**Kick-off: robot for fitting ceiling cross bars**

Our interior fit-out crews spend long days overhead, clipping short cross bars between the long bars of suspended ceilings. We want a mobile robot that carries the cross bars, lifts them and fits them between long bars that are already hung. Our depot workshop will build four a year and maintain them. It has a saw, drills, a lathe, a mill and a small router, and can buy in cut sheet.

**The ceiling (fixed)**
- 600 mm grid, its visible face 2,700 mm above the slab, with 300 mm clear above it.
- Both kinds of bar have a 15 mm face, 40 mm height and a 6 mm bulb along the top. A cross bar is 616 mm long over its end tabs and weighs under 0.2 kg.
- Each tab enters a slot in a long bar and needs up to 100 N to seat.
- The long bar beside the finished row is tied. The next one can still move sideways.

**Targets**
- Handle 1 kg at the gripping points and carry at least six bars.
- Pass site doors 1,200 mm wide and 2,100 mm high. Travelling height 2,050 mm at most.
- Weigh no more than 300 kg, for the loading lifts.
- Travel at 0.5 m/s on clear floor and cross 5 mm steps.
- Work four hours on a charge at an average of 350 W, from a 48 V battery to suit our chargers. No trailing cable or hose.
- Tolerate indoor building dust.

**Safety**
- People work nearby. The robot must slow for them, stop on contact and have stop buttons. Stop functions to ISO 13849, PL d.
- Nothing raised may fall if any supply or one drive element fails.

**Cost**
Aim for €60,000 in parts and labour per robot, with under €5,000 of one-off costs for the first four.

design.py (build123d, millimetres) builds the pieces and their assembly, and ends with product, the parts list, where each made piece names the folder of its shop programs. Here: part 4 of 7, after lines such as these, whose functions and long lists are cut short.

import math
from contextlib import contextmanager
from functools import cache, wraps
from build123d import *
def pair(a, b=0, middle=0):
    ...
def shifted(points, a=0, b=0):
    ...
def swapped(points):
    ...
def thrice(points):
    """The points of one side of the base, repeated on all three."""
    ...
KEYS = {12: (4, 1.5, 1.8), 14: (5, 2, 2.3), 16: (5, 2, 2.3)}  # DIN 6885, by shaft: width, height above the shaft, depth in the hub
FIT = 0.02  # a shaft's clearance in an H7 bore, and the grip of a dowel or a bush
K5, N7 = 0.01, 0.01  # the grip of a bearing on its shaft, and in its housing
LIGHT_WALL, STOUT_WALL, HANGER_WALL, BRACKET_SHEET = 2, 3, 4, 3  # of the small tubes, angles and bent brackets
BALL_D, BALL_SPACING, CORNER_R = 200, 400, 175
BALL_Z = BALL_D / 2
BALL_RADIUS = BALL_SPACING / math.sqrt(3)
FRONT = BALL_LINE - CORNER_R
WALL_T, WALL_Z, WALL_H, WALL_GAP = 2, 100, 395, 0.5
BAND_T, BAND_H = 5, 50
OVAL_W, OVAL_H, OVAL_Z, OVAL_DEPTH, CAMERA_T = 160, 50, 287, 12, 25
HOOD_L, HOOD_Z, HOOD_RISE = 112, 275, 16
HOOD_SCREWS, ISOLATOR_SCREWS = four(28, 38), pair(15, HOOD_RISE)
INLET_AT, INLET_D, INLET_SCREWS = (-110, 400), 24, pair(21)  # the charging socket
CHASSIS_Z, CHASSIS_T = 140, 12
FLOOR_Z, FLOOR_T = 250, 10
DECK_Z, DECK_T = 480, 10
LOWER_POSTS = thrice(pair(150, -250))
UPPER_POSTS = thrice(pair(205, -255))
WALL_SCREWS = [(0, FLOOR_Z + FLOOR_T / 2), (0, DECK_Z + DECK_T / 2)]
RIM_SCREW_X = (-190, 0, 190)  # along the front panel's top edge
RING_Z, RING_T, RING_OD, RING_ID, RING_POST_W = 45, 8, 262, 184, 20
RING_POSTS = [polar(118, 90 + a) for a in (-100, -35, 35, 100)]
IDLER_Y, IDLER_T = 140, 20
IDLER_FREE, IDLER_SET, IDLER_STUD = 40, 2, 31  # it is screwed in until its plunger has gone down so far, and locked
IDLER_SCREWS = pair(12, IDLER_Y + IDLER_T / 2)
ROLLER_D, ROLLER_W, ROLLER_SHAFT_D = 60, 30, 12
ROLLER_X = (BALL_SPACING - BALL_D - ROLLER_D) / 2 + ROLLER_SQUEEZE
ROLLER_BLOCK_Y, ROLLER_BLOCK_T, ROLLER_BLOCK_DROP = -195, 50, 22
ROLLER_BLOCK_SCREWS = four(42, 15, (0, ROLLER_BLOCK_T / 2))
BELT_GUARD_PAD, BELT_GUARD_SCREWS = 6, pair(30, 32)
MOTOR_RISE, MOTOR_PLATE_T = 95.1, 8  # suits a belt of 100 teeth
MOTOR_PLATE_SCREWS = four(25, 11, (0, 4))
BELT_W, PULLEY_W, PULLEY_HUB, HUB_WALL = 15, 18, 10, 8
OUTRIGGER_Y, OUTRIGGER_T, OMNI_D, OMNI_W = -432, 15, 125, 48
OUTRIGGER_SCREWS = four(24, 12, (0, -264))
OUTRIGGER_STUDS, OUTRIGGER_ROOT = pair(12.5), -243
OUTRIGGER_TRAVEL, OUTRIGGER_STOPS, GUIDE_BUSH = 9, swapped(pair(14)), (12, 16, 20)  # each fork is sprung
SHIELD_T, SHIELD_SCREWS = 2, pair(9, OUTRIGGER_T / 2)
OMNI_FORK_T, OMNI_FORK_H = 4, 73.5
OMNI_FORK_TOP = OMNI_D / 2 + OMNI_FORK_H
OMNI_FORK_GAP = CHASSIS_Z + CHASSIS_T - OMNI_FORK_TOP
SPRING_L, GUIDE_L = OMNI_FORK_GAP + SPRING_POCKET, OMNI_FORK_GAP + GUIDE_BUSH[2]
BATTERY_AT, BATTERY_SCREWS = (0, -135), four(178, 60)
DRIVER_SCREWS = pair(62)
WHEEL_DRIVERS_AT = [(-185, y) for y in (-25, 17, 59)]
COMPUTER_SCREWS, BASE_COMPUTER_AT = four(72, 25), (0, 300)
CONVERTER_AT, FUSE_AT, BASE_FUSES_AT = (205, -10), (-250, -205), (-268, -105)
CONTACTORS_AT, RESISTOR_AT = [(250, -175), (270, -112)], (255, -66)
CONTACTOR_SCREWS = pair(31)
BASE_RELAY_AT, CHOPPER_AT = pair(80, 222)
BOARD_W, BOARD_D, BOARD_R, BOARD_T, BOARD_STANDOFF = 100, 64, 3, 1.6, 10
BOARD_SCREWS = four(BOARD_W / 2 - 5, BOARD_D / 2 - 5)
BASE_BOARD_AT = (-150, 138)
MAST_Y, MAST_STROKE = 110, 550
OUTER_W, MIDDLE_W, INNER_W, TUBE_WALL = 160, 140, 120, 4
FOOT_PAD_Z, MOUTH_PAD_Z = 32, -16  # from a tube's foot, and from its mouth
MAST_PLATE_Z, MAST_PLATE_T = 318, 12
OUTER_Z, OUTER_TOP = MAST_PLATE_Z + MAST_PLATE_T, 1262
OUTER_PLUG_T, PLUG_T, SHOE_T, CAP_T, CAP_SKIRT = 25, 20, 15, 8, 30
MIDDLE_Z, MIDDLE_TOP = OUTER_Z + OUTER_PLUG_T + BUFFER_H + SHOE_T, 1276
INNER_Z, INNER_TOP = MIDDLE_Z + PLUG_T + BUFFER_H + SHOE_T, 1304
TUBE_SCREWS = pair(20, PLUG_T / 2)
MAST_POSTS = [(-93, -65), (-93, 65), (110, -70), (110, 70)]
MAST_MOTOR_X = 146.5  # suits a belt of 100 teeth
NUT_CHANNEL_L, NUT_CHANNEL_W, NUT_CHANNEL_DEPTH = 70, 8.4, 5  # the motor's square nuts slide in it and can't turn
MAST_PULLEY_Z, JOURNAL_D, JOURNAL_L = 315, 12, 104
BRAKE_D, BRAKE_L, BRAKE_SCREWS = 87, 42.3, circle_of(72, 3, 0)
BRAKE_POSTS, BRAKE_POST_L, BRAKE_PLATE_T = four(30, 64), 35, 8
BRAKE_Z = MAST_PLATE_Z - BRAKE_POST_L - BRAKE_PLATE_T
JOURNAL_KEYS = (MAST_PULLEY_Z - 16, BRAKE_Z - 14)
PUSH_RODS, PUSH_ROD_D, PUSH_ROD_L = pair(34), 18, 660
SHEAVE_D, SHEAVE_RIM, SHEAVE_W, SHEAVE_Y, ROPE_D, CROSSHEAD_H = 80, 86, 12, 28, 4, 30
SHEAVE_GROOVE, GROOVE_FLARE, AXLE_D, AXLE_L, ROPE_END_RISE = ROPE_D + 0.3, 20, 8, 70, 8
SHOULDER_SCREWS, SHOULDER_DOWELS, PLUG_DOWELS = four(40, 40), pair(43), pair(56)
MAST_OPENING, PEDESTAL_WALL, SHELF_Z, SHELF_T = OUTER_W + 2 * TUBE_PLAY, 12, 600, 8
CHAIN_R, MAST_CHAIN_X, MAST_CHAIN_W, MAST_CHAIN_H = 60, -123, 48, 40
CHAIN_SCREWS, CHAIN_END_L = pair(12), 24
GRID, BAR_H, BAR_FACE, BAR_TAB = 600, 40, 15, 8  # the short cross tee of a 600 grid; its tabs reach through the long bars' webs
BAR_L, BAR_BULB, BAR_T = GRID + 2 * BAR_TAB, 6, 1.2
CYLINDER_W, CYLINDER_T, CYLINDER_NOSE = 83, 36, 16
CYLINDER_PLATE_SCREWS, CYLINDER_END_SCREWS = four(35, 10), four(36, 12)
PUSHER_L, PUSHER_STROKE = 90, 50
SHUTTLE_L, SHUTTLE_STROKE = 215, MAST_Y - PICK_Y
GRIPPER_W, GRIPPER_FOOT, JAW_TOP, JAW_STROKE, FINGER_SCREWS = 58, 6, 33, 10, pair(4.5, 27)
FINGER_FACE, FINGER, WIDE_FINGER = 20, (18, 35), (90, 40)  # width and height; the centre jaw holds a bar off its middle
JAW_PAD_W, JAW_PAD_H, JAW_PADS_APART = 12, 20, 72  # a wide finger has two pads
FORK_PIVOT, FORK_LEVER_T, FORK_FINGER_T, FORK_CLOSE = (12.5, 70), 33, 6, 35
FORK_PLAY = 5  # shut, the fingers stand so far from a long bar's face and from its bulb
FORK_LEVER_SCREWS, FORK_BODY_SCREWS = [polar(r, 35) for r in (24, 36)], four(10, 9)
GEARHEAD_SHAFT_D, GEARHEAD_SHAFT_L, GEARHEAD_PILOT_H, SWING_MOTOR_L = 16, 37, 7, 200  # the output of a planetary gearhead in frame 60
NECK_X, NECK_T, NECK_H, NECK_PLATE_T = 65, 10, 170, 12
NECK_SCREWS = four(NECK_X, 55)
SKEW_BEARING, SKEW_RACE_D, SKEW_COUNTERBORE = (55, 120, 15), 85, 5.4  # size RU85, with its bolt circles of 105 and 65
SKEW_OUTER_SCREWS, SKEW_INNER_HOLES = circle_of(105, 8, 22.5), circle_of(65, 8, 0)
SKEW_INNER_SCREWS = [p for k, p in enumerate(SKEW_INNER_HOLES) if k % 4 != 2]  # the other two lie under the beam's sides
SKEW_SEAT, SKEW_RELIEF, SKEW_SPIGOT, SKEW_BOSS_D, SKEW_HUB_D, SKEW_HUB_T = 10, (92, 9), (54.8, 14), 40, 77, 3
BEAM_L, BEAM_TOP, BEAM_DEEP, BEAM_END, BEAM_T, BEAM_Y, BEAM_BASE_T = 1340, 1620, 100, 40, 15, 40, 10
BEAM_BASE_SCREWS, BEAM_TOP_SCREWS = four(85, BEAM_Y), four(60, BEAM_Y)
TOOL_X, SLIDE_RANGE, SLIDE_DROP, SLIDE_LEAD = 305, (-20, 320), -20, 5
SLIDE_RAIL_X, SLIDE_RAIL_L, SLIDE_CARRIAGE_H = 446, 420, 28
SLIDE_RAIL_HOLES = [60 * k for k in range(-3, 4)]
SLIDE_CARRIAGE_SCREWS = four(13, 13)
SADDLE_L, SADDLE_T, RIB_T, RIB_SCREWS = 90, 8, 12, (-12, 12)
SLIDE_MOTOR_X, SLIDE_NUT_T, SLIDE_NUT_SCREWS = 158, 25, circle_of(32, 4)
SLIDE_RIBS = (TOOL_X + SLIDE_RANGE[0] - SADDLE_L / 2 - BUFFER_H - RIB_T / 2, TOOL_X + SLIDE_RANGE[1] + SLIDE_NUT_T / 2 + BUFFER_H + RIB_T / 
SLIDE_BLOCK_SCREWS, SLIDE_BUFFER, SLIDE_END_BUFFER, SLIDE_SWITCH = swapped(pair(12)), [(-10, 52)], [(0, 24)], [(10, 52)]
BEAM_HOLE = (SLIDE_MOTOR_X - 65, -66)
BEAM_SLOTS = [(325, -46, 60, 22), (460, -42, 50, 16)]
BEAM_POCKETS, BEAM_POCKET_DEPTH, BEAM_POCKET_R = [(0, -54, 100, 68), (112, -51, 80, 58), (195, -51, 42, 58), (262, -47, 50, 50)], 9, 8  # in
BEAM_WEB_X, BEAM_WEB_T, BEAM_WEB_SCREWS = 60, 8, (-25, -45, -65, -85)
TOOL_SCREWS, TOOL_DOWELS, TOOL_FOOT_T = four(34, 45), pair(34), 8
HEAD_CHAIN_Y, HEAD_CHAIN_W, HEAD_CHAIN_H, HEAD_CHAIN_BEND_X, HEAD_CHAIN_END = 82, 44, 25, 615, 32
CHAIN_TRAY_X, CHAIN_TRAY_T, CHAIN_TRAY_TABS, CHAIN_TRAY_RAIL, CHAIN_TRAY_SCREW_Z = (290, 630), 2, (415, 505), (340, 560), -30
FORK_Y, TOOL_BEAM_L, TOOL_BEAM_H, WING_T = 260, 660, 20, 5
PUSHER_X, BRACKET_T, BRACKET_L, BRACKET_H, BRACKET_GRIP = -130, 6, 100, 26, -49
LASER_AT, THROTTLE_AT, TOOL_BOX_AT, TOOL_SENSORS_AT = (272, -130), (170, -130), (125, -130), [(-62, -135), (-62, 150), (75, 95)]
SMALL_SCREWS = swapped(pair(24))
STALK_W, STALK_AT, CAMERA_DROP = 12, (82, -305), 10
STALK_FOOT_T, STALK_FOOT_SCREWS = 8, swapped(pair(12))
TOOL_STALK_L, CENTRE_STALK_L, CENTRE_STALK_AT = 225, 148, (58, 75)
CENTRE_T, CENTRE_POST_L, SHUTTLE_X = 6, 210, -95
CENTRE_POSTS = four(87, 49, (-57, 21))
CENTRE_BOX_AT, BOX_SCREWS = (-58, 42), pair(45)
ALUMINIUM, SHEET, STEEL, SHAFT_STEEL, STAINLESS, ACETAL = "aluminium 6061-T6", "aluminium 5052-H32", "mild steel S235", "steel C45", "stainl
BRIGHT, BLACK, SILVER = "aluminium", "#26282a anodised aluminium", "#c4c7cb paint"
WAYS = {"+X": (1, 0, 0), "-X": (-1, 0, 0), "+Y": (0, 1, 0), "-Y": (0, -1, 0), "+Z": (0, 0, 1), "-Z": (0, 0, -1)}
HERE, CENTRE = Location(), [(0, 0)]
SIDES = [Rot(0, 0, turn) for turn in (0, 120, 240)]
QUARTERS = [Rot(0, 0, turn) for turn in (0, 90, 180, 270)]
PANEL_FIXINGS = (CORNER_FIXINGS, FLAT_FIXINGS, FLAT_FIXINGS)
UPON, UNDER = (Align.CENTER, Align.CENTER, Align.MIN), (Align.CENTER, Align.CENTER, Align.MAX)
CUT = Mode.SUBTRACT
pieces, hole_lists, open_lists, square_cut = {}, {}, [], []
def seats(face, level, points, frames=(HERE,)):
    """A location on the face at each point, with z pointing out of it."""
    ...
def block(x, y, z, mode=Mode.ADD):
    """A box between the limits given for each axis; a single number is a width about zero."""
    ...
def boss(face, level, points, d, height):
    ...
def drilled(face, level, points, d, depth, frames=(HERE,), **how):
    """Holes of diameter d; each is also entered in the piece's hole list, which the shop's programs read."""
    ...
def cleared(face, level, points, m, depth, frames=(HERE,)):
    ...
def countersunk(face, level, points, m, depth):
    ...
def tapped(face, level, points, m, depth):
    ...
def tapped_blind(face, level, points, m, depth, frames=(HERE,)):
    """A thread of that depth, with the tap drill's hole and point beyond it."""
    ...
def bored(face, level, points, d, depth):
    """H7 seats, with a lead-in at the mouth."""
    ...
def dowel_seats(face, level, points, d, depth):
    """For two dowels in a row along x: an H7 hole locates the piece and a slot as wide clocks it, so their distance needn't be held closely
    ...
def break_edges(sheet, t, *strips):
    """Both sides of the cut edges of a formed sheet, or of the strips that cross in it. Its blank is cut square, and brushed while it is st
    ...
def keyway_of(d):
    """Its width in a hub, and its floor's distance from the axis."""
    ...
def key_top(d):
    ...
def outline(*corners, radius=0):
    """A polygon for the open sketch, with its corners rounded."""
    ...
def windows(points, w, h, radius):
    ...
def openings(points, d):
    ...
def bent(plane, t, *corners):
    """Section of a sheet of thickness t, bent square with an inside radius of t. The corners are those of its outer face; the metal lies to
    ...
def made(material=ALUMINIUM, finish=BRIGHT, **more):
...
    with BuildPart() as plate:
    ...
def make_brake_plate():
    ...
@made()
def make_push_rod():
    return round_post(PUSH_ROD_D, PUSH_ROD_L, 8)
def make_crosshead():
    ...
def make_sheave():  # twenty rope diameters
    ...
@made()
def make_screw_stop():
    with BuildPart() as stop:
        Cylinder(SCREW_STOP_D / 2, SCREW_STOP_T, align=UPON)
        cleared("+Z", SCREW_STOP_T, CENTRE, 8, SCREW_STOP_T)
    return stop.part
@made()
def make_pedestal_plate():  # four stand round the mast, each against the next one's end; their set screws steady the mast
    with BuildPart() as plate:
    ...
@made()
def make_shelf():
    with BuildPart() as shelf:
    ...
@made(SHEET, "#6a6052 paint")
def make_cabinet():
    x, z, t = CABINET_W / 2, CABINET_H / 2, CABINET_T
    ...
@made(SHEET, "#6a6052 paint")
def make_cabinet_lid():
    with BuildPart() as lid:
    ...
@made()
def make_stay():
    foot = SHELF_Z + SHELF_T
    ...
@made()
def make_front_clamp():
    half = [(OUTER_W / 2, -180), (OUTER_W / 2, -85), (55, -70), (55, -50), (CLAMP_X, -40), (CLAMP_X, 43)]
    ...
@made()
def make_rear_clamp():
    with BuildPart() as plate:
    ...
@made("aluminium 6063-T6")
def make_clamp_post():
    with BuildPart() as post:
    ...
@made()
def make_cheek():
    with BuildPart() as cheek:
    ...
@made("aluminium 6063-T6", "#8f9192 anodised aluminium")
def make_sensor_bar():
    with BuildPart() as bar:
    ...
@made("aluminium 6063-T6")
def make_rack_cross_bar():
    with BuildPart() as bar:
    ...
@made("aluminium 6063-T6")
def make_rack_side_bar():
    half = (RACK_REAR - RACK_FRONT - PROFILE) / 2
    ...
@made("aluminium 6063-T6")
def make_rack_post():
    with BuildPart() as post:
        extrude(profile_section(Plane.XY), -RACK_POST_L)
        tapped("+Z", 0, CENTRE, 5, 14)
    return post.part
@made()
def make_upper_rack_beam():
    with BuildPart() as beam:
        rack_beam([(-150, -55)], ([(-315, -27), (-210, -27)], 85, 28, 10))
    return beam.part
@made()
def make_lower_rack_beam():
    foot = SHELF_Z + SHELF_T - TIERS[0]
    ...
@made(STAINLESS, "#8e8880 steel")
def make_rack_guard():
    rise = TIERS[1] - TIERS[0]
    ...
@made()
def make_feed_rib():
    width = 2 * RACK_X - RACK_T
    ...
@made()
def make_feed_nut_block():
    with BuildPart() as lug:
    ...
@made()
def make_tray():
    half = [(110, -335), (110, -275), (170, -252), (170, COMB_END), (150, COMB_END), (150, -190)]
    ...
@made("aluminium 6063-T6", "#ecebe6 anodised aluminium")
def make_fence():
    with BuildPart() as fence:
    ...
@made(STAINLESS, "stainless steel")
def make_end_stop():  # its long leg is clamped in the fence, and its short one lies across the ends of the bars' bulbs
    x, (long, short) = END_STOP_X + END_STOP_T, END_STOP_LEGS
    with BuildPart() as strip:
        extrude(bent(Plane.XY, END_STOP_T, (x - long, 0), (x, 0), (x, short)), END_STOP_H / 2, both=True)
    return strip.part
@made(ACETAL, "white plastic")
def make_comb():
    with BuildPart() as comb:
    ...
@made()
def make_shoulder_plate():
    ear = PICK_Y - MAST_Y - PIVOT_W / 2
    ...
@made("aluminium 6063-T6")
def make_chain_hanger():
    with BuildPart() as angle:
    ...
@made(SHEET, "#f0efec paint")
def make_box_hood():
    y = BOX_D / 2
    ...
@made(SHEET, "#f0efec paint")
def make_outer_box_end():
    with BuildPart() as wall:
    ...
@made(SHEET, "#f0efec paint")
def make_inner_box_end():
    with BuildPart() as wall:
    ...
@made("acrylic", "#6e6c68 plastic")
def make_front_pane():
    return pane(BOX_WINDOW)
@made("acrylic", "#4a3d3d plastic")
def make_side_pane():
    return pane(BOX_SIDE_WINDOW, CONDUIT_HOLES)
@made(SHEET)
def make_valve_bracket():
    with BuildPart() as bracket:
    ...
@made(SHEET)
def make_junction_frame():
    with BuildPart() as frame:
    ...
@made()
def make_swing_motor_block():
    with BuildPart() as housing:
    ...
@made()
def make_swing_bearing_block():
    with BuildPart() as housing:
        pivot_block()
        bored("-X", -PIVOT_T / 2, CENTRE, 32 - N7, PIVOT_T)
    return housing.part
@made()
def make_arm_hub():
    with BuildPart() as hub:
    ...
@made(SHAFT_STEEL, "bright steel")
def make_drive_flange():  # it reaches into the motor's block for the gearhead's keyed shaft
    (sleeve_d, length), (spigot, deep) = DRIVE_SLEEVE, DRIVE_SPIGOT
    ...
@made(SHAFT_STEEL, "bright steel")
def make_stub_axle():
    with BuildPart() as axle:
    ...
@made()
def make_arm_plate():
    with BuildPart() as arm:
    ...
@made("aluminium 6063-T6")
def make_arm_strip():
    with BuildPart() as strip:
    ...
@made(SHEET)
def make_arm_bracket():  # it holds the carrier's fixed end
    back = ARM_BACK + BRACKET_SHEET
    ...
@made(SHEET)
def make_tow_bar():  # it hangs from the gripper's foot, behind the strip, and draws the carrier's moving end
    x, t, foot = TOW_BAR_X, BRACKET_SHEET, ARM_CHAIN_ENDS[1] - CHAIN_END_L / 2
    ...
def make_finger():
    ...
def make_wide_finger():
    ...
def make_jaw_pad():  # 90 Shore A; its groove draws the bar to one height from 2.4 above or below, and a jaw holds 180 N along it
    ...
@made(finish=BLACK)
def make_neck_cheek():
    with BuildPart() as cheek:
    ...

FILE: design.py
@made()
def make_neck_plate():  # the bearing's recess and the motor's pilot are cut in one set-up
    relief, floor = SKEW_RELIEF
    with BuildPart() as plate:
        with BuildSketch():
            RectangleRounded(2 * NECK_X + 14, 136, 6)
        extrude(amount=NECK_PLATE_T)
        drilled("+Z", NECK_PLATE_T, CENTRE, SKEW_BEARING[1] + 0.05, NECK_PLATE_T - SKEW_SEAT)
        drilled("+Z", SKEW_SEAT, CENTRE, relief, SKEW_SEAT - floor)
        bored("+Z", floor, CENTRE, FRAME_60[1], floor)
        tapped("-Z", 0, motor_screws(FRAME_60), 5, floor)
        cleared("-Z", 0, NECK_SCREWS, 5, NECK_PLATE_T)
        tapped("-Z", 0, SKEW_OUTER_SCREWS, 5, SKEW_SEAT)
    return plate.part


SKEW_BOSS_TOP, SKEW_SET_SCREW = SKEW_HUB_T + BEAM_BASE_T, [(0, SKEW_HUB_T + BEAM_BASE_T / 2)]


@made(SHAFT_STEEL, "bright steel")
def make_skew_hub():  # it centres on the shaft and floats in the bearing until its screws are tight
    spigot, deep = SKEW_SPIGOT
    width, floor = keyway_of(GEARHEAD_SHAFT_D)
    with BuildPart() as hub:
        Cylinder(SKEW_HUB_D / 2, SKEW_HUB_T, align=UPON)
        Cylinder(spigot / 2, deep, align=UNDER)
        Cylinder(SKEW_BOSS_D / 2 - FIT, SKEW_BOSS_TOP, align=UPON)
        rims = hub.edges().filter_by(GeomType.CIRCLE).sort_by(Axis.Z)
        chamfer([rims[0], rims[-1]], 0.4)
        bored("+Z", SKEW_BOSS_TOP, CENTRE, GEARHEAD_SHAFT_D, deep + SKEW_BOSS_TOP)
        block((0, floor), width, (-deep, SKEW_BOSS_TOP), CUT)
        cleared("+Z", SKEW_HUB_T, SKEW_INNER_SCREWS, 5, SKEW_HUB_T)
        tapped("+X", SKEW_BOSS_D / 2, SKEW_SET_SCREW, 4, SKEW_BOSS_D / 2 - floor)
    return hub.part


BEAM_INSIDE, BEAM_OUTSIDE = BEAM_Y - BEAM_T / 2, BEAM_Y + BEAM_T / 2
BEAM_RIB_SCREWS = [(x, SLIDE_DROP + z) for x in (SLIDE_MOTOR_X + RIB_T / 2, *SLIDE_RIBS) for z in RIB_SCREWS]
CHAIN_TRAY_SCREWS = [(x, CHAIN_TRAY_SCREW_Z) for x in CHAIN_TRAY_TABS]
BEAM_SIDE_WEB_SCREWS = [p for z in BEAM_WEB_SCREWS for p in pair(BEAM_WEB_X, z)]
BEAM_SIDE_POCKETS = sorted({(way * x, *rest) for way in (-1, 1) for x, *rest in BEAM_POCKETS})


@made()
def make_beam_base():
    with BuildPart() as plate:
        with BuildSketch():
            RectangleRounded(200, 2 * BEAM_OUTSIDE, 4)
        extrude(amount=BEAM_BASE_T)
        bored("-Z", 0, CENTRE, SKEW_BOSS_D, BEAM_BASE_T)
        cleared("+Z", BEAM_BASE_T, SKEW_INNER_SCREWS, 5, BEAM_BASE_T)
        countersunk("-Z", 0, BEAM_BASE_SCREWS, 5, BEAM_BASE_T)
    return plate.part


@made(finish="#3c3b38 anodised aluminium")
def make_beam_side():
    half = [(110, -BEAM_DEEP), (BEAM_L / 2, -BEAM_END), (BEAM_L / 2, 0)]
    with BuildPart() as side:
        with BuildSketch(Plane.XZ):
            outline(*half, *[(-x, z) for x, z in reversed(half)])
            for x, z, length, height in BEAM_SLOTS:
                windows(pair(x, z), length, height, 7)
        extrude(amount=BEAM_T / 2, both=True)
        with BuildSketch(Plane.XZ.offset(BEAM_T / 2)):
            for x, z, length, height in BEAM_SIDE_POCKETS:
                with Locations((x, z)):
                    RectangleRounded(length, height, BEAM_POCKET_R)
        extrude(amount=-BEAM_POCKET_DEPTH, mode=CUT)
        cleared("+Y", BEAM_T / 2, BEAM_SIDE_WEB_SCREWS, 4, BEAM_T)
        tapped_blind("+Z", 0, [(way * (SLIDE_RAIL_X + x), 0) for way in (-1, 1) for x in SLIDE_RAIL_HOLES], 4, 12)
        tapped_blind("+Z", 0, [(x, 0) for x, y in BEAM_TOP_SCREWS if y > 0], 5, 12)
        tapped_blind("-Z", -BEAM_DEEP, [(x, 0) for x, y in BEAM_BASE_SCREWS if y > 0], 5, 12)
        cleared("+Y", BEAM_T / 2, [(way * x, z) for way in (-1, 1) for x, z in BEAM_RIB_SCREWS], 5, BEAM_T)
        tapped("+Y", BEAM_T / 2, CHAIN_TRAY_SCREWS, 4, BEAM_T)
        drilled("+Y", BEAM_T / 2, [(-BEAM_HOLE[0], BEAM_HOLE[1])], 20, BEAM_T)  # for the slide motor's cable
    return side.part


@made()
def make_beam_web():  # two of them close the beam to a box over the skew bearing
    with BuildPart() as web:
        with BuildSketch(Plane.YZ):
            outline((-BEAM_INSIDE, 5 - BEAM_DEEP), (BEAM_INSIDE, 5 - BEAM_DEEP), (BEAM_INSIDE, -15), (-BEAM_INSIDE, -15))
            windows([(0, sum(BEAM_WEB_SCREWS) / len(BEAM_WEB_SCREWS))], 32, 56, 10)
        extrude(amount=BEAM_WEB_T / 2, both=True)
        for face in FRONT_AND_BACK:
            tapped_blind(face, side_of(face, 2 * BEAM_INSIDE), [(0, z) for z in BEAM_WEB_SCREWS], 4, 11)
    return web.part


def rib_side_threads():
    for face in FRONT_AND_BACK:
        tapped_blind(face, side_of(face, 2 * BEAM_INSIDE), [(0, z) for z in RIB_SCREWS], 5, 9)


def slide_rib(top, buffer):
    half = [(BEAM_INSIDE, -20), (BEAM_INSIDE, 20), (20, 20), (20, top)]
    with BuildSketch(Plane.YZ, mode=Mode.PRIVATE) as side:
        outline(*half, *[(-y, z) for y, z in reversed(half)], radius=2)
    extrude(side.sketch, RIB_T / 2, both=True)
    bored("+X", RIB_T / 2, CENTRE, 22 - N7, RIB_T)
    tapped("+X", RIB_T / 2, buffer, 4, RIB_T)
    rib_side_threads()


@made()
def make_slide_rib():
    with BuildPart() as rib:
        slide_rib(62, SLIDE_BUFFER)
        drilled("+X", RIB_T / 2, SLIDE_SWITCH, 8.5, RIB_T)
    return rib.part


@made()
def make_slide_end_rib():
    with BuildPart() as rib:  # the saddle passes over it, and the nut block meets its buffer
        slide_rib(32, SLIDE_END_BUFFER)
    return rib.part


SLIDE_SHOULDER = SLIDE_RIBS[0] + RIB_T / 2 + FLANGE_T
COUPLING_X = (SLIDE_MOTOR_X + 25 + SLIDE_SHOULDER - 44) / 2


@made("PA12", "#1d1e21 plastic")
def make_coupling_guard():
    start, end = SLIDE_MOTOR_X + 3 - COUPLING_X, SLIDE_RIBS[0] - RIB_T / 2 - 2 - COUPLING_X
    with BuildPart() as sleeve:
        boss("+Z", start, CENTRE, FRAME_40[1] - 0.3, end - start)
        Cylinder(FRAME_40[1] / 2 - 2, 4 * end, mode=CUT)
        drilled("+X", FRAME_40[1] / 2, COUPLING_SCREWS, 7, 4)  # for the key
    return sleeve.part


@made()
def make_slide_motor_rib():
    with BuildPart() as rib:
        block(RIB_T, 2 * BEAM_INSIDE, 46)
        bored("-X", -RIB_T / 2, CENTRE, FRAME_40[1], RIB_T)
        tapped("-X", -RIB_T / 2, motor_screws(FRAME_40), 4, RIB_T)
        rib_side_threads()
    return rib.part


@made()
def make_slide_nut_block():
    top = SLIDE_CARRIAGE_H - SLIDE_DROP
    with BuildPart() as lug:
        block(SLIDE_NUT_T, 40, (-18, top))
        bored("-X", -SLIDE_NUT_T / 2, CENTRE, 24, SLIDE_NUT_T)
        tapped("-X", -SLIDE_NUT_T / 2, SLIDE_NUT_SCREWS, 4, SLIDE_NUT_T)
        tapped_blind("+Z", top, SLIDE_BLOCK_SCREWS, 5, 14)
    return lug.part


SADDLE_CARRIAGE_SCREWS = [p for y in (-BEAM_Y, BEAM_Y) for p in shifted(SLIDE_CARRIAGE_SCREWS, 0, y)]


@made()
def make_saddle():
    x = SADDLE_L / 2
    with BuildPart() as saddle:
        with BuildSketch():
            outline((-x, -62), (x, -62), (x, 104), (18, 104), (18, 62), (-x, 62), radius=4)
        extrude(amount=SADDLE_T)
        countersunk("+Z", SADDLE_T, SADDLE_CARRIAGE_SCREWS, 4, SADDLE_T)
        countersunk("+Z", SADDLE_T, SLIDE_BLOCK_SCREWS, 5, SADDLE_T)
        tapped("+Z", SADDLE_T, TOOL_SCREWS, 5, SADDLE_T)
        bored("+Z", SADDLE_T, TOOL_DOWELS, 4 - FIT, SADDLE_T)
        cleared("+Z", SADDLE_T, turned_screws(CHAIN_SCREWS, (HEAD_CHAIN_END, HEAD_CHAIN_Y)), 4, SADDLE_T)
    return saddle.part


CHAIN_FLOOR = SLIDE_CARRIAGE_H - HEAD_CHAIN_H - 2 * CHAIN_R
CHAIN_FIXED_SCREWS = turned_screws(CHAIN_SCREWS, (TOOL_X + HEAD_CHAIN_END, HEAD_CHAIN_Y))


@made(SHEET, "#f0eee6 anodised aluminium")
def make_chain_tray():
    t, (start, end) = CHAIN_TRAY_T, CHAIN_TRAY_X
    floor, outer = CHAIN_FLOOR - t, HEAD_CHAIN_Y + HEAD_CHAIN_W / 2 + 6
    with BuildPart() as tray:
        extrude(bent(Plane.YZ.offset(start), t, (BEAM_OUTSIDE, floor + 17), (BEAM_OUTSIDE, floor), (outer, floor), (outer, floor + 17)), end - start)
        for x in CHAIN_TRAY_TABS:
            block((x - 22, x + 22), (BEAM_OUTSIDE, BEAM_OUTSIDE + t), (floor + 10, CHAIN_TRAY_SCREW_Z))
        block(CHAIN_TRAY_RAIL, (BEAM_OUTSIDE, BEAM_OUTSIDE + t), (CHAIN_TRAY_SCREW_Z - 10, CHAIN_TRAY_SCREW_Z + 10))
        cleared("-Y", BEAM_OUTSIDE, CHAIN_TRAY_SCREWS, 4, t)
        cleared("-Z", floor, CHAIN_FIXED_SCREWS, 4, t)
        break_edges(tray, t)
    return tray.part


@made()
def make_tool_foot():
    with BuildPart() as foot:
        with BuildSketch():
            RectangleRounded(84, 108, 6)
        extrude(amount=TOOL_FOOT_T)
        countersunk("-Z", 0, swapped(CYLINDER_END_SCREWS), 5, TOOL_FOOT_T)
        cleared("+Z", TOOL_FOOT_T, TOOL_SCREWS, 5, TOOL_FOOT_T)
        dowel_seats("-Z", 0, TOOL_DOWELS, 4 + FIT, TOOL_FOOT_T)
    return foot.part


FORK_SCREWS = [p for y in (-FORK_Y, FORK_Y) for p in shifted(FORK_BODY_SCREWS, 0, y)]


@made("aluminium 6063-T6")
def make_tool_beam():
    with BuildPart() as beam:
        block(40, TOOL_BEAM_L, TOOL_BEAM_H)
        drilled("+Z", TOOL_BEAM_H / 2, [(0, way * (65 + 31 * k)) for way in (-1, 1) for k in range(6)], 24, TOOL_BEAM_H)
        cleared("+Z", TOOL_BEAM_H / 2, swapped(CYLINDER_PLATE_SCREWS) + FORK_SCREWS, 5, TOOL_BEAM_H)
        tapped("+Z", TOOL_BEAM_H / 2, shifted(STALK_FOOT_SCREWS, 0, STALK_AT[1]), 4, TOOL_BEAM_H)
    return beam.part


PUSHER_SCREWS = turned_screws(cylinder_back_screws(PUSHER_L), (PUSHER_X, 0))


@made()
def make_wing():
    with BuildPart() as wing:
        with BuildSketch():
            outline((PUSHER_X, -45), (-80, -62), (-80, -170), (295, -170), (295, -92), (110, -85), (92, 132), (20, 140), (-20, 186), (-80, 186), (-80, 62), (PUSHER_X, 45), radius=8)
            windows([(52, -15)], 54, 130, 14)
            windows([(5, -118)], 90, 64, 14)
            windows([(-4, 92)], 100, 56, 14)
        extrude(amount=WING_T)
        countersunk("+Z", WING_T, swapped(CYLINDER_PLATE_SCREWS), 5, WING_T)
        countersunk("+Z", WING_T, shifted(BOX_SCREWS, *TOOL_BOX_AT), 4, WING_T)
        cleared("+Z", WING_T, PUSHER_SCREWS, 5, WING_T)
        tapped("+Z", WING_T, [p for at in (LASER_AT, THROTTLE_AT, *TOOL_SENSORS_AT) for p in shifted(SMALL_SCREWS, *at)], 4, WING_T)
    return wing.part


@made()
def make_gripper_bracket():
    with BuildPart() as angle:  # it lies on a cylinder's plate and reaches back over the body
        block(84, (-BRACKET_H, 15), (0, BRACKET_T))
        block(84, (-BRACKET_H, BRACKET_T - BRACKET_H), (BRACKET_T - BRACKET_L, BRACKET_T))
        cleared("+Z", BRACKET_T, CYLINDER_PLATE_SCREWS, 5, BRACKET_T)
        tapped("-Y", -BRACKET_H, shifted(CYLINDER_PLATE_SCREWS + swapped(CYLINDER_PLATE_SCREWS), 0, BRACKET_GRIP), 5, BRACKET_T)
    return angle.part


@made(finish="#efeeea anodised aluminium")
def make_fork_finger():
    """Its corners are given for the shut fork, from its middle; it is drawn open.
    With the lift up, its lower land bears on a long bar's face and its upper one on the bulb; with the lift down, the upper one bears on the face."""
    lower, upper = BAR_FACE / 2 + FORK_PLAY, BAR_BULB / 2 + FORK_PLAY
    shut = [(lower, 15), (lower, 40), (16, 46), (16, 56), (upper, 68), (upper, 93), (5.5, 98), (12.5, 103.5), (30.5, 86), (44, 57.5), (27.5, 13)]
    with BuildPart() as finger:
        with BuildSketch(Plane.XZ):
            with Locations(Rot(0, 0, -FORK_CLOSE) * Pos(-FORK_PIVOT[0], 0)):
                outline(*shut, radius=3)
                openings([(29, 45), (30.5, 65), (24, 79)], 8)
                openings([(16, 89)], 6)
        extrude(amount=FORK_FINGER_T / 2, both=True)
        cleared("+Y", FORK_FINGER_T / 2, FORK_LEVER_SCREWS, 4, FORK_FINGER_T)
    return finger.part


@made()
def make_stalk_foot():
    with BuildPart() as foot:
        with BuildSketch():
            outline((-18, -20), (20, -20), (STALK_AT[0] + 10, -15), (STALK_AT[0] + 10, 15), (20, 20), (-18, 20), radius=4)
        extrude(amount=STALK_FOOT_T)
        cleared("+Z", STALK_FOOT_T, STALK_FOOT_SCREWS, 4, STALK_FOOT_T)
        cleared("+Z", STALK_FOOT_T, [(STALK_AT[0], 0)], 5, STALK_FOOT_T)
    return foot.part


def stalk(length):
    with BuildPart() as post:
        block(STALK_W, STALK_W, (0, length))
        tapped_blind("-Z", 0, CENTRE, 5, 14)
        cleared("+X", STALK_W / 2, [(0, length - CAMERA_DROP)], 5, STALK_W)
    return post.part


@made(finish="#6d6a64 anodised aluminium")
def make_tool_stalk():
    return stalk(TOOL_STALK_L)


@made(finish="#6d6a64 anodised aluminium")
def make_centre_stalk():
    return stalk(CENTRE_STALK_L)


@made()
def make_centre_plate():
    with BuildPart() as plate:
        with BuildSketch():
            outline((-153, -BEAM_OUTSIDE), (72, -BEAM_OUTSIDE), (72, BEAM_OUTSIDE), (40, 82), (-153, 82), radius=6)
        extrude(amount=CENTRE_T)
        cleared("+Z", CENTRE_T, BEAM_TOP_SCREWS, 5, CENTRE_T)
        countersunk("-Z", 0, CENTRE_POSTS, 5, CENTRE_T)
    return plate.part


SHUTTLE_Y = SHUTTLE_L + CYLINDER_NOSE + BRACKET_GRIP
SHUTTLE_SCREWS = [(SHUTTLE_X + x, SHUTTLE_Y - z) for x, z in cylinder_back_screws(SHUTTLE_L)]


@made(finish=BLACK)
def make_centre_deck():
    with BuildPart() as deck:
        with BuildSketch():
            outline((-153, -38), (52, -38), (52, 46), (68, 62), (68, 88), (-55, 105), (-55, 182), (-135, 182), (-153, 82), radius=6)
        extrude(amount=CENTRE_T)
        countersunk("+Z", CENTRE_T, CENTRE_POSTS, 5, CENTRE_T)
        countersunk("+Z", CENTRE_T, shifted(BOX_SCREWS, *CENTRE_BOX_AT), 4, CENTRE_T)
        cleared("+Z", CENTRE_T, SHUTTLE_SCREWS + [CENTRE_STALK_AT], 5, CENTRE_T)
    return deck.part


# ---- The order of assembly. Each put() places copies and is one step; a body is named after the joint that moves it.
# Set screws, and all screws and nuts on the moving links, go in with medium thread locker.

places, fitted, bodies, steps = {}, {}, {"frame": []}, [[]]
joins, joints, stops, couples, drives, slings, springs = [], [], [], [], [], [], []
now = {"frame": HERE, "body": "frame"}
FLIP = Rot(180, 0, 0)
CAP, BUTTON, FLAT_HEAD, SET, HEX = ("Cap screw", "ISO4762"), ("Button screw", "ISO7380"), ("Flat screw", "ISO10642"), ("Set screw", "ISO4026"), ("Hex screw", "ISO4017")


@contextmanager
def within(frame=HERE, body=None):
    """What follows is placed in this frame, counted from the present one, and belongs to this body."""
    before = dict(now)
    now.update(frame=now["frame"] * frame, body=body or now["body"])
    yield
    now.update(before)


def point(*xyz):
    return [round(v, 3) for v in (now["frame"] * Pos(*xyz)).position]


def heading(way):
    return [round(v, 5) for v in (now["frame"] * Pos(*WAYS.get(way, way))).position - now["frame"].position]


def seat(face, level, at=(0, 0)):
    return seats(face, level, [at])[0]


@contextmanager
def group(name, way, travel):
    """What is built on the bench and then comes from that way."""
    steps.append([])
    yield
    inner = steps.pop()
    steps[-1] += [{"group": name, "steps": inner}, {"put": ["@" + name], "from": heading(way), "travel": travel}]


def place(piece, at, body=None):
    name = getattr(piece, "piece", piece)
    places.setdefault(name, []).append(now["frame"] * at)
    copy = f"{name}-{len(places[name])}"
    fitted[copy] = body or now["body"], places[name][-1]
    bodies.setdefault(fitted[copy][0], []).append(copy)
    return copy


def step(copies, way, travel):
    steps[-1].append({"put": copies, "from": heading(way), "travel": travel})
    return copies


def put(piece, at, way="+Z", travel=40, body=None):
    copies = step([place(piece, spot, body) for spot in (at if isinstance(at, list) else [at])], way, travel)
    return copies if isinstance(at, list) else copies[0]


def put_unit(way, travel, *parts):
    """The parts of one bought unit, each (piece, place) or (piece, place, body)."""
    return step([place(*part) for part in parts], way, travel)

def fasten(kind, m, length, face, level, points, body=None, travel=None):
    name = f"{kind[0]} M{m}x{length}"
    pieces[name] = {"bought": f"{kind[1]} M{m}x{length}"}
    return put(name, seats(face, level, points), face, travel or length + 4, body)


def nuts(m, face, level, points, travel=30):
    pieces[f"Nut M{m}"] = {"bought": f"ISO4032 M{m}"}
    return put(f"Nut M{m}", seats(face, level, points), face, travel)


def joint(name, kind, on, axis, at=(0, 0, 0), **more):
    joints.append({"name": name, "type": kind, "on": on, "moves": name, "at": point(*at), "axis": heading(axis), **more})


def drive(name, by, rated, peak, speed, brake=False):
    drives.append({"joint": name, "by": list(by), "rated": rated, "peak": peak, "speed": speed, "brake": brake})


def stop(name, at, *between):
    stops.append({"joint": name, "at": at, "between": list(between)})


def put_bearing(outer, race, at, way, housing, turning):
    rings = put_unit(way, 12, (outer, at), (race, at, turning))
    joins.append([rings[0], housing, "press"])
    return rings[1]


def put_pressed(piece, face, level, points, holder, travel=12):
    copies = put(piece, seats(face, level, points), face, travel)
    joins.extend([copy, holder, "press"] for copy in copies)
    return copies


def put_dowels(piece, face, level, points, holder):
    put_pressed(piece, face, level, points, holder, 25)


def put_home_switch(inward, away, middle, thickness, points):
    """Its two nuts set it to switch 2 mm before the buffer is met."""
    put(make_home_switch, seats(inward, middle + side_of(inward, thickness), points), away, 25)
    for face in (inward, away):
        put(make_switch_nut, seats(face, middle + side_of(face, thickness), points), face, 22)


def put_rope_ends(name, level, points, travel):
    """The fixed studs are turned, through the outer tube's window, until both ropes pull alike, and locked by their nuts."""
    with within(Pos(0, 0, level)):
        for k, at in enumerate(points, 1):
            with group(f"{name} rope end {k}", "+Z", travel):
                put(make_rope_end, seat("+Z", ROPE_END_RISE, at))
                nuts(6, "-Z", NUTS[6][1], [at], 20)


def put_key(shaft, d, middle, body):
    key = put(make_key, seat("+X", key_top(d) - KEYS[d][0], (0, middle)), "+X", 10, body)
    joins.append([key, shaft, "press"])


def put_pulley(piece, at, bore, body, way="+Z"):
    """Its key drives it; the set screw bears on the key and keeps it in line."""
    with within(at, body):
        wheel = put(piece, HERE, way, 70)
        fasten(SET, 5, 6, "+X", key_top(bore) + 6, [(0, PULLEY_SCREW)])
    return wheel


def put_pads(tube_w, runner_w, z):
    """In the wall of a tube: at its foot they stand out of it, at its mouth they reach in to the tube that runs there."""
    for face in ALL_ROUND:
        spots = seats(face, side_of(face, tube_w), pad_spots(runner_w, z))
        put(make_slide_pad, [at * (Pos(0, 0, -TUBE_WALL) if tube_w == runner_w else FLIP) for at in spots], face, 15)


def put_belt(piece, at):
    steps[-1].append({"put": [place(piece, at)], "in_place": "wound"})
    return steps[-1][-1]["put"][0]


def put_chain(band, end, runs, at, moving, travel, radius=CHAIN_R):
    lower, upper = (Pos(-run - CHAIN_END_L / 2, 0, level) for run, level in zip(runs, (-radius, radius)))
    chain, *ends = put_unit("+Z", travel, (band, at), (end, at * lower * FLIP), (end, at * upper, moving))
    joins.extend([chain, bracket, "snap"] for bracket in ends)
    slings.append([chain, now["body"], moving])


def put_rail(piece, runner, at, body, holes, m, length, level):
    _, runner = put_unit("+Z", 70, (piece, HERE), (runner, Pos(at, 0, 0), body))
    fasten(CAP, m, length, "+Z", level, [(x, 0) for x in holes if abs(x - at) > 40])
    fasten(CAP, m, length, "+Z", level, [(x, 0) for x in holes if abs(x - at) <= 40])
    steps[-1][-1]["aside"] = {runner: heading((90, 0, 0))}


def put_footed(piece, at, screws, m=4, length=10, foot=3):
    with within(at):
        unit = put(piece, HERE, "+Z", 30)
        fasten(CAP, m, length, "+Z", foot, screws)
    return unit


def put_board(at):
    with within(at):
        put(make_board_standoff, seats("+Z", 0, BOARD_SCREWS), "+Z", 12)
        put(make_control_board, Pos(0, 0, BOARD_STANDOFF))
        fasten(CAP, 3, 6, "+Z", BOARD_STANDOFF + BOARD_T, BOARD_SCREWS)


def put_cylinder(name, case, rod, stroke, way, speed, newtons=155, brake=False, **more):
    """A guided cylinder in the present frame; its rod is a body of its own. 155 N is its push at 0.5 MPa."""
    parts = put_unit(way, 40, (case, HERE), (rod, HERE, name))
    joint(name, "slide", now["body"], "+Z", range=[0, stroke], **more)
    drive(name, parts, newtons, newtons, speed, brake)
    stop(name, 0, *parts)
    stop(name, stroke, *parts)


def put_speed_controllers(length, turns):
    """In a cylinder's two ports, with their elbows swivelled by those angles."""
    put(make_speed_controller, [seat("-X", -CYLINDER_W / 2, (0, z)) * Rot(0, 0, turn) for z, turn in zip(cylinder_ports(length), turns)], "-X", 10)


def put_gripper(name, wide=False, screws=CYLINDER_PLATE_SCREWS):
    sides = {name: HERE, name + " mate": Rot(0, 0, 180)}
    finger_piece, (_, height), pads = (make_wide_finger, WIDE_FINGER, pair(JAW_PADS_APART / 2)) if wide else (make_finger, FINGER, CENTRE)
    case, *jaws = put_unit("+Z", 30, (make_gripper, HERE), *[(make_gripper_jaw, at, body) for body, at in sides.items()])
    fasten(CAP, 5, 12, "+Z", GRIPPER_FOOT, screws)
    on = now["body"]
    for (body, at), jaw in zip(sides.items(), jaws):
        with within(at, body):
            angle = put(finger_piece, Pos(0, 0, JAW_TOP))
            fasten(CAP, 3, 8, "+Z", JAW_TOP + STOUT_WALL, FINGER_SCREWS)
            joins.extend([pad, angle, "glue"] for pad in put(make_jaw_pad, seats("+Z", JAW_TOP + height - JAW_PAD_H / 2, pads), "-Y", 10))
            joint(body, "slide", on, "-Y", (5, 0, 17.5), range=[0, JAW_STROKE])
            stop(body, 0, jaw, case)
            stop(body, JAW_STROKE, jaw, case)
    couples.append({"follows": name + " mate", "drive": name, "ratio": 1, "between": jaws[::-1], "unit": True})
    drive(name, (case, jaws[0]), 90, 90, 50, brake=True)  # it has no brake: its springs hold it shut without air


def put_fork(name):
    sides = {name: Pos(FORK_PIVOT[0], 0, FORK_PIVOT[1]), name + " mate": Pos(-FORK_PIVOT[0], 0, FORK_PIVOT[1]) * Rot(0, 0, 180)}
    case, *levers = put_unit("+Z", 30, (make_fork_body, HERE), *zip((make_fork_lever, make_fork_mate_lever), sides.values(), sides))
    fasten(CAP, 5, 30, "-Z", -TOOL_BEAM_H, FORK_BODY_SCREWS)
    on = now["body"]
    for body, at in sides.items():
        with within(at, body):
            for face in FRONT_AND_BACK:
                put(make_fork_finger, Pos(0, side_of(face, FORK_LEVER_T + FORK_FINGER_T), 0), face, 15)
                fasten(BUTTON, 4, 12, face, side_of(face, FORK_LEVER_T + 2 * FORK_FINGER_T), FORK_LEVER_SCREWS)
            joint(body, "hinge", on, "-Y", range=[0, FORK_CLOSE])
    couples.append({"follows": name + " mate", "drive": name, "ratio": 1, "between": levers[::-1]})
    drive(name, (case, levers[0]), 4, 4, 175)


def put_camera(piece, length, under, aim):
    put(piece, HERE)
    fasten(CAP, 5, 16, "-Z", -under, CENTRE)
    with within(Pos(0, 0, length - CAMERA_DROP)):
        put(make_camera, Rot(aim, 0, 0) * Plane((STALK_W / 2, 0, 0), (0, 1, 0), (1, 0, 0)).location, "+X", 20)
        fasten(CAP, 5, 20, "-X", -STALK_W / 2, CENTRE)


CHASSIS_TOP, FLOOR_TOP, DECK_TOP, SHELF_TOP = CHASSIS_Z + CHASSIS_T, FLOOR_Z + FLOOR_T, DECK_Z + DECK_T, SHELF_Z + SHELF_T
MAST, OUTWARD = Pos(0, MAST_Y, 0), Rot(90, 0, 0)


def build_ball_drive(k):
    """One side's motor turns two rollers, which drive the balls at both of its ends."""
    motor, rollers = f"wheel motor {k}", {f"roller {k}{end}": x for end, x in (("a", -ROLLER_X), ("b", ROLLER_X))}
    with within(Pos(0, ROLLER_BLOCK_Y, BALL_Z)):
        wheels = []
        with group(f"roller block {k}", "-Z", 80):
            housing = put(make_roller_block, HERE)
            for body, x in rollers.items():
                with within(Pos(x, 0, 0) * OUTWARD):
                    put_bearing(make_roller_bearing, make_roller_bearing_race, HERE, "+Z", housing, body)
                    put_bearing(make_roller_bearing, make_roller_bearing_race, Pos(0, 0, -ROLLER_BLOCK_T) * FLIP, "-Z", housing, body)
                    shaft = put(make_roller_shaft, HERE, "+Z", 110, body)
                    for middle in ROLLER_KEYS:
                        put_key(shaft, ROLLER_SHAFT_D, middle, body)
                    put_unit("-Z", 55, (make_roller_hub, Pos(0, 0, ROLLER_Z), body), (make_roller_tread, Pos(0, 0, ROLLER_Z), body))
                    fasten(SET, 5, 6, "+X", key_top(ROLLER_SHAFT_D) + 6, [(0, ROLLER_Z + ROLLER_W / 2 + 6)], body)
                    wheels.append(put_pulley(make_roller_pulley, Pos(0, 0, PULLEY_Z), ROLLER_SHAFT_D, body))
                    joint(body, "hinge", "frame", "+Z")
        fasten(CAP, 6, 25, "+Z", CHASSIS_TOP - BALL_Z, ROLLER_BLOCK_SCREWS)
        with group(f"wheel drive {k}", "+Z", 160):
            put(make_wheel_motor_plate, HERE)
            with within(Pos(0, 0, MOTOR_RISE) * OUTWARD):
                parts = put_unit("-Z", 60, (make_wheel_motor, Rot(0, 0, 90)), (make_wheel_motor_shaft, HERE, motor))
                fasten(CAP, 5, 14, "-Z", -GEARHEAD_FLANGE, motor_screws(FRAME_60))
                driver = put_pulley(make_wheel_motor_pulley, Pos(0, 0, PULLEY_Z + PULLEY_W) * FLIP, 14, motor, "-Z")
                joint(motor, "hinge", "frame", "+Z")
        fasten(CAP, 6, 20, "-Y", -MOTOR_PLATE_T, MOTOR_PLATE_SCREWS)
        band = put_belt(make_roller_belt, OUTWARD * Pos(0, 0, PULLEY_Z + (PULLEY_W - BELT_W) / 2))
        put(make_belt_guard, HERE, "-Z", 70)
        fasten(BUTTON, 4, 16, "-Z", -ROLLER_BLOCK_DROP - BELT_GUARD_PAD, BELT_GUARD_SCREWS)
    couples.extend({"follows": body, "drive": motor, "between": [wheel, driver], "belt": band} for body, wheel in zip(rollers, wheels))
    drive(motor, parts, 8.6, 25, 1200, brake=True)  # the rollers slip at about 12 N m, which spares the belt


def build_outrigger(k):
    """Soft springs keep the wheel on the floor with 60 N, and 100 N once the balls' skins have given by 2.5, so the balls keep 86 % of the weight or more.
    Over a rise in the floor the fork gives, with 200 N at the stop screws; these catch the robot if it leans."""
    name = f"outrigger {k}"
    with within(Pos(0, OUTRIGGER_Y, 0)):
        with group(name, "+Z", 200):
            with within(Pos(0, 0, OMNI_D / 2), name):
                fork = put(make_omni_fork, HERE)
                fasten(HEX, 8, 80, "-Z", OMNI_FORK_H - OMNI_FORK_T, OUTRIGGER_STUDS)
                put_unit("-Z", 90, (make_omni_wheel, seat("+X", 0), f"omni wheel {k}"), (make_omni_sleeve, seat("+X", 0)))
                fasten(HEX, 8, 65, "+X", OMNI_W / 2 + OMNI_FORK_T, CENTRE)
                nuts(8, "-X", -OMNI_W / 2 - OMNI_FORK_T, CENTRE)
                put(make_guide_sleeve, seats("+Z", OMNI_FORK_H, OUTRIGGER_STUDS), "+Z", 85)
            coils = put(make_outrigger_spring, seats("+Z", OMNI_FORK_TOP, OUTRIGGER_STUDS), "+Z", 85)
            with group(name + " arm", "+Z", 80):
                bushes = put_pressed(make_guide_bush, "+Z", CHASSIS_TOP, OUTRIGGER_STUDS, put(make_outrigger_arm, Pos(0, 0, CHASSIS_TOP)), 25)
                screws = fasten(CAP, 8, round(OUTRIGGER_T + OMNI_FORK_GAP - OUTRIGGER_TRAVEL), "+Z", CHASSIS_TOP + OUTRIGGER_T, OUTRIGGER_STOPS)
                with within(Pos(0, OUTRIGGER_ROOT - OUTRIGGER_Y, CHASSIS_TOP)):
                    put(make_belt_shield, HERE, "+Y", 15)
                    fasten(BUTTON, 4, 10, "+Y", SHIELD_T, SHIELD_SCREWS)
            with within(body=name):
                keepers = nuts(8, "+Z", OMNI_FORK_TOP + GUIDE_L, OUTRIGGER_STUDS, 45)
        joint(name, "slide", "frame", "+Z", (*OUTRIGGER_STUDS[0], CHASSIS_TOP), range=[0, OUTRIGGER_TRAVEL])
        joint(f"omni wheel {k}", "hinge", name, "+X", (0, 0, OMNI_D / 2))
        springs.extend({"copy": coil, "from": [name, point(*at, OMNI_FORK_TOP)], "to": ["frame", point(*at, OMNI_FORK_TOP + SPRING_L)]} for coil, at in zip(coils, OUTRIGGER_STUDS))
    stop(name, 0, keepers[0], bushes[0])
    stop(name, OUTRIGGER_TRAVEL, fork, screws[0])
    fasten(CAP, 8, 25, "+Z", CHASSIS_TOP + OUTRIGGER_T, OUTRIGGER_SCREWS)


def build_base():
    put(make_chassis_plate, Pos(0, 0, CHASSIS_Z))
    put(make_lower_post, seats("+Z", CHASSIS_TOP, LOWER_POSTS))
    fasten(CAP, 8, 25, "-Z", CHASSIS_Z, LOWER_POSTS)
    for k, side in enumerate(SIDES, 1):
        with within(side):
            build_ball_drive(k)
            build_outrigger(k)
            with within(Pos(0, BALL_RADIUS, 0)):
                with group(f"idler {k}", "-Z", 70):
                    put(make_idler_bracket, Pos(0, IDLER_Y + IDLER_T / 2, BALL_Z))
                    put(make_ball_idler, seat("-Y", BALL_D / 2 + IDLER_FREE - IDLER_SET, (0, BALL_Z)), "-Y", IDLER_STUD + 4)
                    nuts(8, "+Y", IDLER_Y + IDLER_T, [(0, BALL_Z)], 15)
                put(make_ring_post, [Pos(x, y, RING_Z + RING_T) * Rot(0, 0, math.degrees(math.atan2(y, x))) for x, y in RING_POSTS], "-Z")
                fasten(CAP, 6, 25, "+Z", CHASSIS_TOP, IDLER_SCREWS + RING_POSTS)
    with group("floor", "+Z", 60):
        put(make_floor_plate, Pos(0, 0, FLOOR_Z))
        put(make_ball_support, seats("-Z", FLOOR_Z, thrice([(0, BALL_RADIUS)])), "-Z")
        nuts(12, "+Z", FLOOR_TOP, thrice([(0, BALL_RADIUS)]))
        put(make_upper_post, seats("+Z", FLOOR_TOP, UPPER_POSTS))
        put(make_mast_post, seats("+Z", FLOOR_TOP, shifted(MAST_POSTS, 0, MAST_Y)))
        fasten(CAP, 8, 25, "-Z", FLOOR_Z, UPPER_POSTS + shifted(MAST_POSTS, 0, MAST_Y))
    fasten(CAP, 8, 25, "+Z", FLOOR_TOP, LOWER_POSTS)
    for k, side in enumerate(SIDES, 1):
        with within(side * Pos(0, BALL_RADIUS, 0)):
            put(make_ball, Pos(0, 0, BALL_Z), "-Z", 210, f"ball {k}")
            put(make_guard_ring, Pos(0, 0, RING_Z), "-Z", 70)
            fasten(FLAT_HEAD, 6, 20, "-Z", RING_Z, RING_POSTS)
        joint(f"ball {k}", "ball", "frame", "+Y", (*thrice([(0, BALL_RADIUS)])[k - 1], BALL_Z))
    for k, end in enumerate("ab", 1):
        couples.append({"follows": f"ball {k + 1}.turn", "drive": f"roller 1{end}", "between": [f"Ball-{k + 1}", f"Roller tread-{k}"], "friction": True})
    with within(Pos(0, 0, FLOOR_TOP)):
        put_footed(make_battery, Pos(*BATTERY_AT), BATTERY_SCREWS, 6, 12, 4)
        for at in WHEEL_DRIVERS_AT:
            put_footed(make_servo_driver, Pos(*at), DRIVER_SCREWS)
        put_footed(make_converter, Pos(*CONVERTER_AT), DRIVER_SCREWS)
        for at in CONTACTORS_AT:
            put_footed(make_contactor, Pos(*at), CONTACTOR_SCREWS)
        put_footed(make_resistor, Pos(*RESISTOR_AT), CONTACTOR_SCREWS)
        put_footed(make_fuse_block, Pos(*BASE_FUSES_AT) * QUARTERS[1], DRIVER_SCREWS)
        put_footed(make_fuse, Pos(*FUSE_AT), CONTACTOR_SCREWS)
        put_footed(make_safety_relay, Pos(*BASE_RELAY_AT), DRIVER_SCREWS)
        put_footed(make_chopper, Pos(*CHOPPER_AT), DRIVER_SCREWS)
        put_footed(make_computer, Pos(*BASE_COMPUTER_AT), COMPUTER_SCREWS)
        put_board(Pos(*BASE_BOARD_AT) * Rot(0, 0, 90))


def put_eye(wall):
    with within(Pos(0, FRONT, OVAL_Z)), group("eye", "+Y", 30):
        joins.append([put(make_camera_bezel, HERE), wall, "glue"])
        put(make_depth_camera, seat("-Y", OVAL_DEPTH + CAMERA_T))
        fasten(CAP, 3, 8, "+Y", OVAL_DEPTH + CAMERA_T + 3, pair(22.5))


def put_inlet(wall):
    with within(seat("-Y", FRONT, INLET_AT)):
        put(make_charging_socket, HERE)
        fasten(BUTTON, 4, 8, "-Z", -WALL_T, INLET_SCREWS)


def put_isolator(wall):
    with within(Pos(0, FRONT, HOOD_Z) * OUTWARD):
        with group("hood", "+Z", 20):
            hood = put(make_side_hood, HERE)
            put_pressed(make_large_insert, "-Z", 0, HOOD_SCREWS, hood)  # the inserts are melted in, not pressed
            put_pressed(make_small_insert, "+Z", HOOD_L, ISOLATOR_SCREWS, hood)
        fasten(BUTTON, 4, 10, "-Z", -WALL_T, HOOD_SCREWS)
        put(make_isolator, Pos(0, HOOD_RISE, HOOD_L), "+Z", 45)
        fasten(CAP, 3, 8, "+Z", HOOD_L + 4, ISOLATOR_SCREWS)


def build_shell():
    """Each panel is drawn out from under the cover and lifted over its outrigger, which opens the battery, the drivers and the belts."""
    panels = ((make_front_panel, make_front_band, make_front_band, put_eye), (make_right_panel, make_flank_band, make_rear_band, put_inlet),
              (make_left_panel, make_rear_band, make_flank_band, put_isolator))
    for side, fixings, (sheet, left, right, put_fittings) in zip(SIDES, PANEL_FIXINGS, panels):
        with within(side):
            with group(sheet.piece.lower(), "-Y", 0):
                wall = put(sheet, Pos(0, 0, WALL_Z))
                for band, turn in ((left, 180), (right, 0)):
                    joins.append([put(band, Pos(0, 0, WALL_Z + BAND_H / 2) * Rot(0, turn, 0), "-Y", 200), wall, "glue"])
                put_fittings(wall)
            steps[-1][-1] = {"put": steps[-1][-1]["put"], "path": [heading(move) for move in ((0, -100, 0), (0, 0, 55), (0, -240, 0))]}
            for at in fixings:
                with within(at):
                    fasten(BUTTON, 4, 10, "-Y", FRONT, WALL_SCREWS)
    fasten(BUTTON, 4, 10, "-Y", FRONT, [(x, WALL_SCREWS[1][1]) for x in RIM_SCREW_X])


def build_mast_drive(screw):
    """Motor, belt, and a brake on the screw itself, which holds the head if the belt fails."""
    with within(Pos(MAST_MOTOR_X, 0, OUTER_Z) * FLIP):
        with group("mast motor", "-Z", 60):
            motor = put_unit("-Z", 60, (make_mast_motor, HERE), (make_mast_motor_shaft, HERE, "mast motor"))
            small = put_pulley(make_mast_motor_pulley, Pos(0, 0, OUTER_Z - MAST_PULLEY_Z + PULLEY_W) * FLIP, 14, "mast motor", "-Z")
        put(make_square_nut, seats("+Z", MAST_PLATE_T - NUT_CHANNEL_DEPTH, motor_screws(FRAME_60)), "+Z", 10)
        fasten(CAP, 5, 20, "-Z", -FLANGE_60, motor_screws(FRAME_60))
    put_key(screw, JOURNAL_D, JOURNAL_KEYS[0], "mast screw")
    large = put_pulley(make_mast_pulley, Pos(0, 0, MAST_PULLEY_Z) * FLIP, JOURNAL_D, "mast screw")
    band = put_belt(make_mast_belt, Pos(0, 0, MAST_PULLEY_Z - (PULLEY_W + BELT_W) / 2))
    put(make_brake_standoff, seats("-Z", MAST_PLATE_Z, BRAKE_POSTS), "-Z", 15)
    put(make_brake_plate, Pos(0, 0, BRAKE_Z), "-Z")
    fasten(CAP, 5, 16, "-Z", BRAKE_Z, BRAKE_POSTS)
    put_key(screw, JOURNAL_D, JOURNAL_KEYS[1], "mast screw")
    with within(Pos(0, 0, BRAKE_Z) * FLIP):
        put_unit("+Z", 40, (make_mast_brake, HERE), (make_mast_brake_rotor, HERE, "mast screw"))
        fasten(CAP, 4, 50, "+Z", BRAKE_L, BRAKE_SCREWS)
    couples.append({"follows": "mast motor", "drive": "mast screw", "between": [small, large], "belt": band})
    return motor


def build_crosshead():
    head = put(make_crosshead, HERE)
    fasten(CAP, 8, 45, "+Z", CROSSHEAD_H / 2, PUSH_RODS)
    for k, face in enumerate(FRONT_AND_BACK, 1):
        with within(seat(face, side_of(face, 2 * SHEAVE_Y)), f"sheave {k}"):
            with group(f"sheave {k}", "+Z", 20):
                put_pressed(make_sheave_bush, "+Z", -SHEAVE_W / 2, CENTRE, put(make_sheave, HERE), 15)
            joint(f"sheave {k}", "hinge", "mast", "+Z")
    put(make_sheave_axle, seat("+Y", AXLE_L / 2), "+Y", 90)
    nuts(6, "-Y", -AXLE_L / 2, CENTRE, 15)
    fasten(SET, 5, 10, "+Z", AXLE_D / 2 - FIT + 10, CENTRE)
    return head


def build_tubes():
    with within(body="mast top"):
        put(make_inner_tube, Pos(0, 0, INNER_Z), "+Z", 720)
        put_dowels(make_large_dowel, "+Z", INNER_TOP - 13, SHOULDER_DOWELS, put(make_top_plug, Pos(0, 0, INNER_TOP - PLUG_T)))
        for face in ALL_ROUND:
            fasten(FLAT_HEAD, 5, 12, face, side_of(face, INNER_W), shifted(TUBE_SCREWS, 0, INNER_TOP - PLUG_T) + (shifted(TUBE_SCREWS, 0, INNER_Z) if face in FRONT_AND_BACK else []))
        put_pads(INNER_W, INNER_W, INNER_Z + FOOT_PAD_Z)
    with within(body="mast"):
        put(make_middle_tube, Pos(0, 0, MIDDLE_Z), "+Z", 950)
        put(make_middle_cap, Pos(0, 0, MIDDLE_TOP), "+Z", 70)
        for face in FRONT_AND_BACK:
            fasten(FLAT_HEAD, 5, 12, face, side_of(face, MIDDLE_W), shifted(TUBE_SCREWS, 0, MIDDLE_Z))
        put_pads(MIDDLE_W, INNER_W, MIDDLE_TOP + MOUTH_PAD_Z)
        put_pads(MIDDLE_W, MIDDLE_W, MIDDLE_Z + FOOT_PAD_Z)
    put(make_outer_tube, Pos(0, 0, OUTER_Z), "+Z", 1000)
    put(make_outer_cap, Pos(0, 0, OUTER_TOP), "+Z", 85)
    for face in ALL_ROUND:
        fasten(FLAT_HEAD, 5, 12, face, side_of(face, OUTER_W), shifted(TUBE_SCREWS, 0, OUTER_Z))
    put_pads(OUTER_W, MIDDLE_W, OUTER_TOP + MOUTH_PAD_Z)
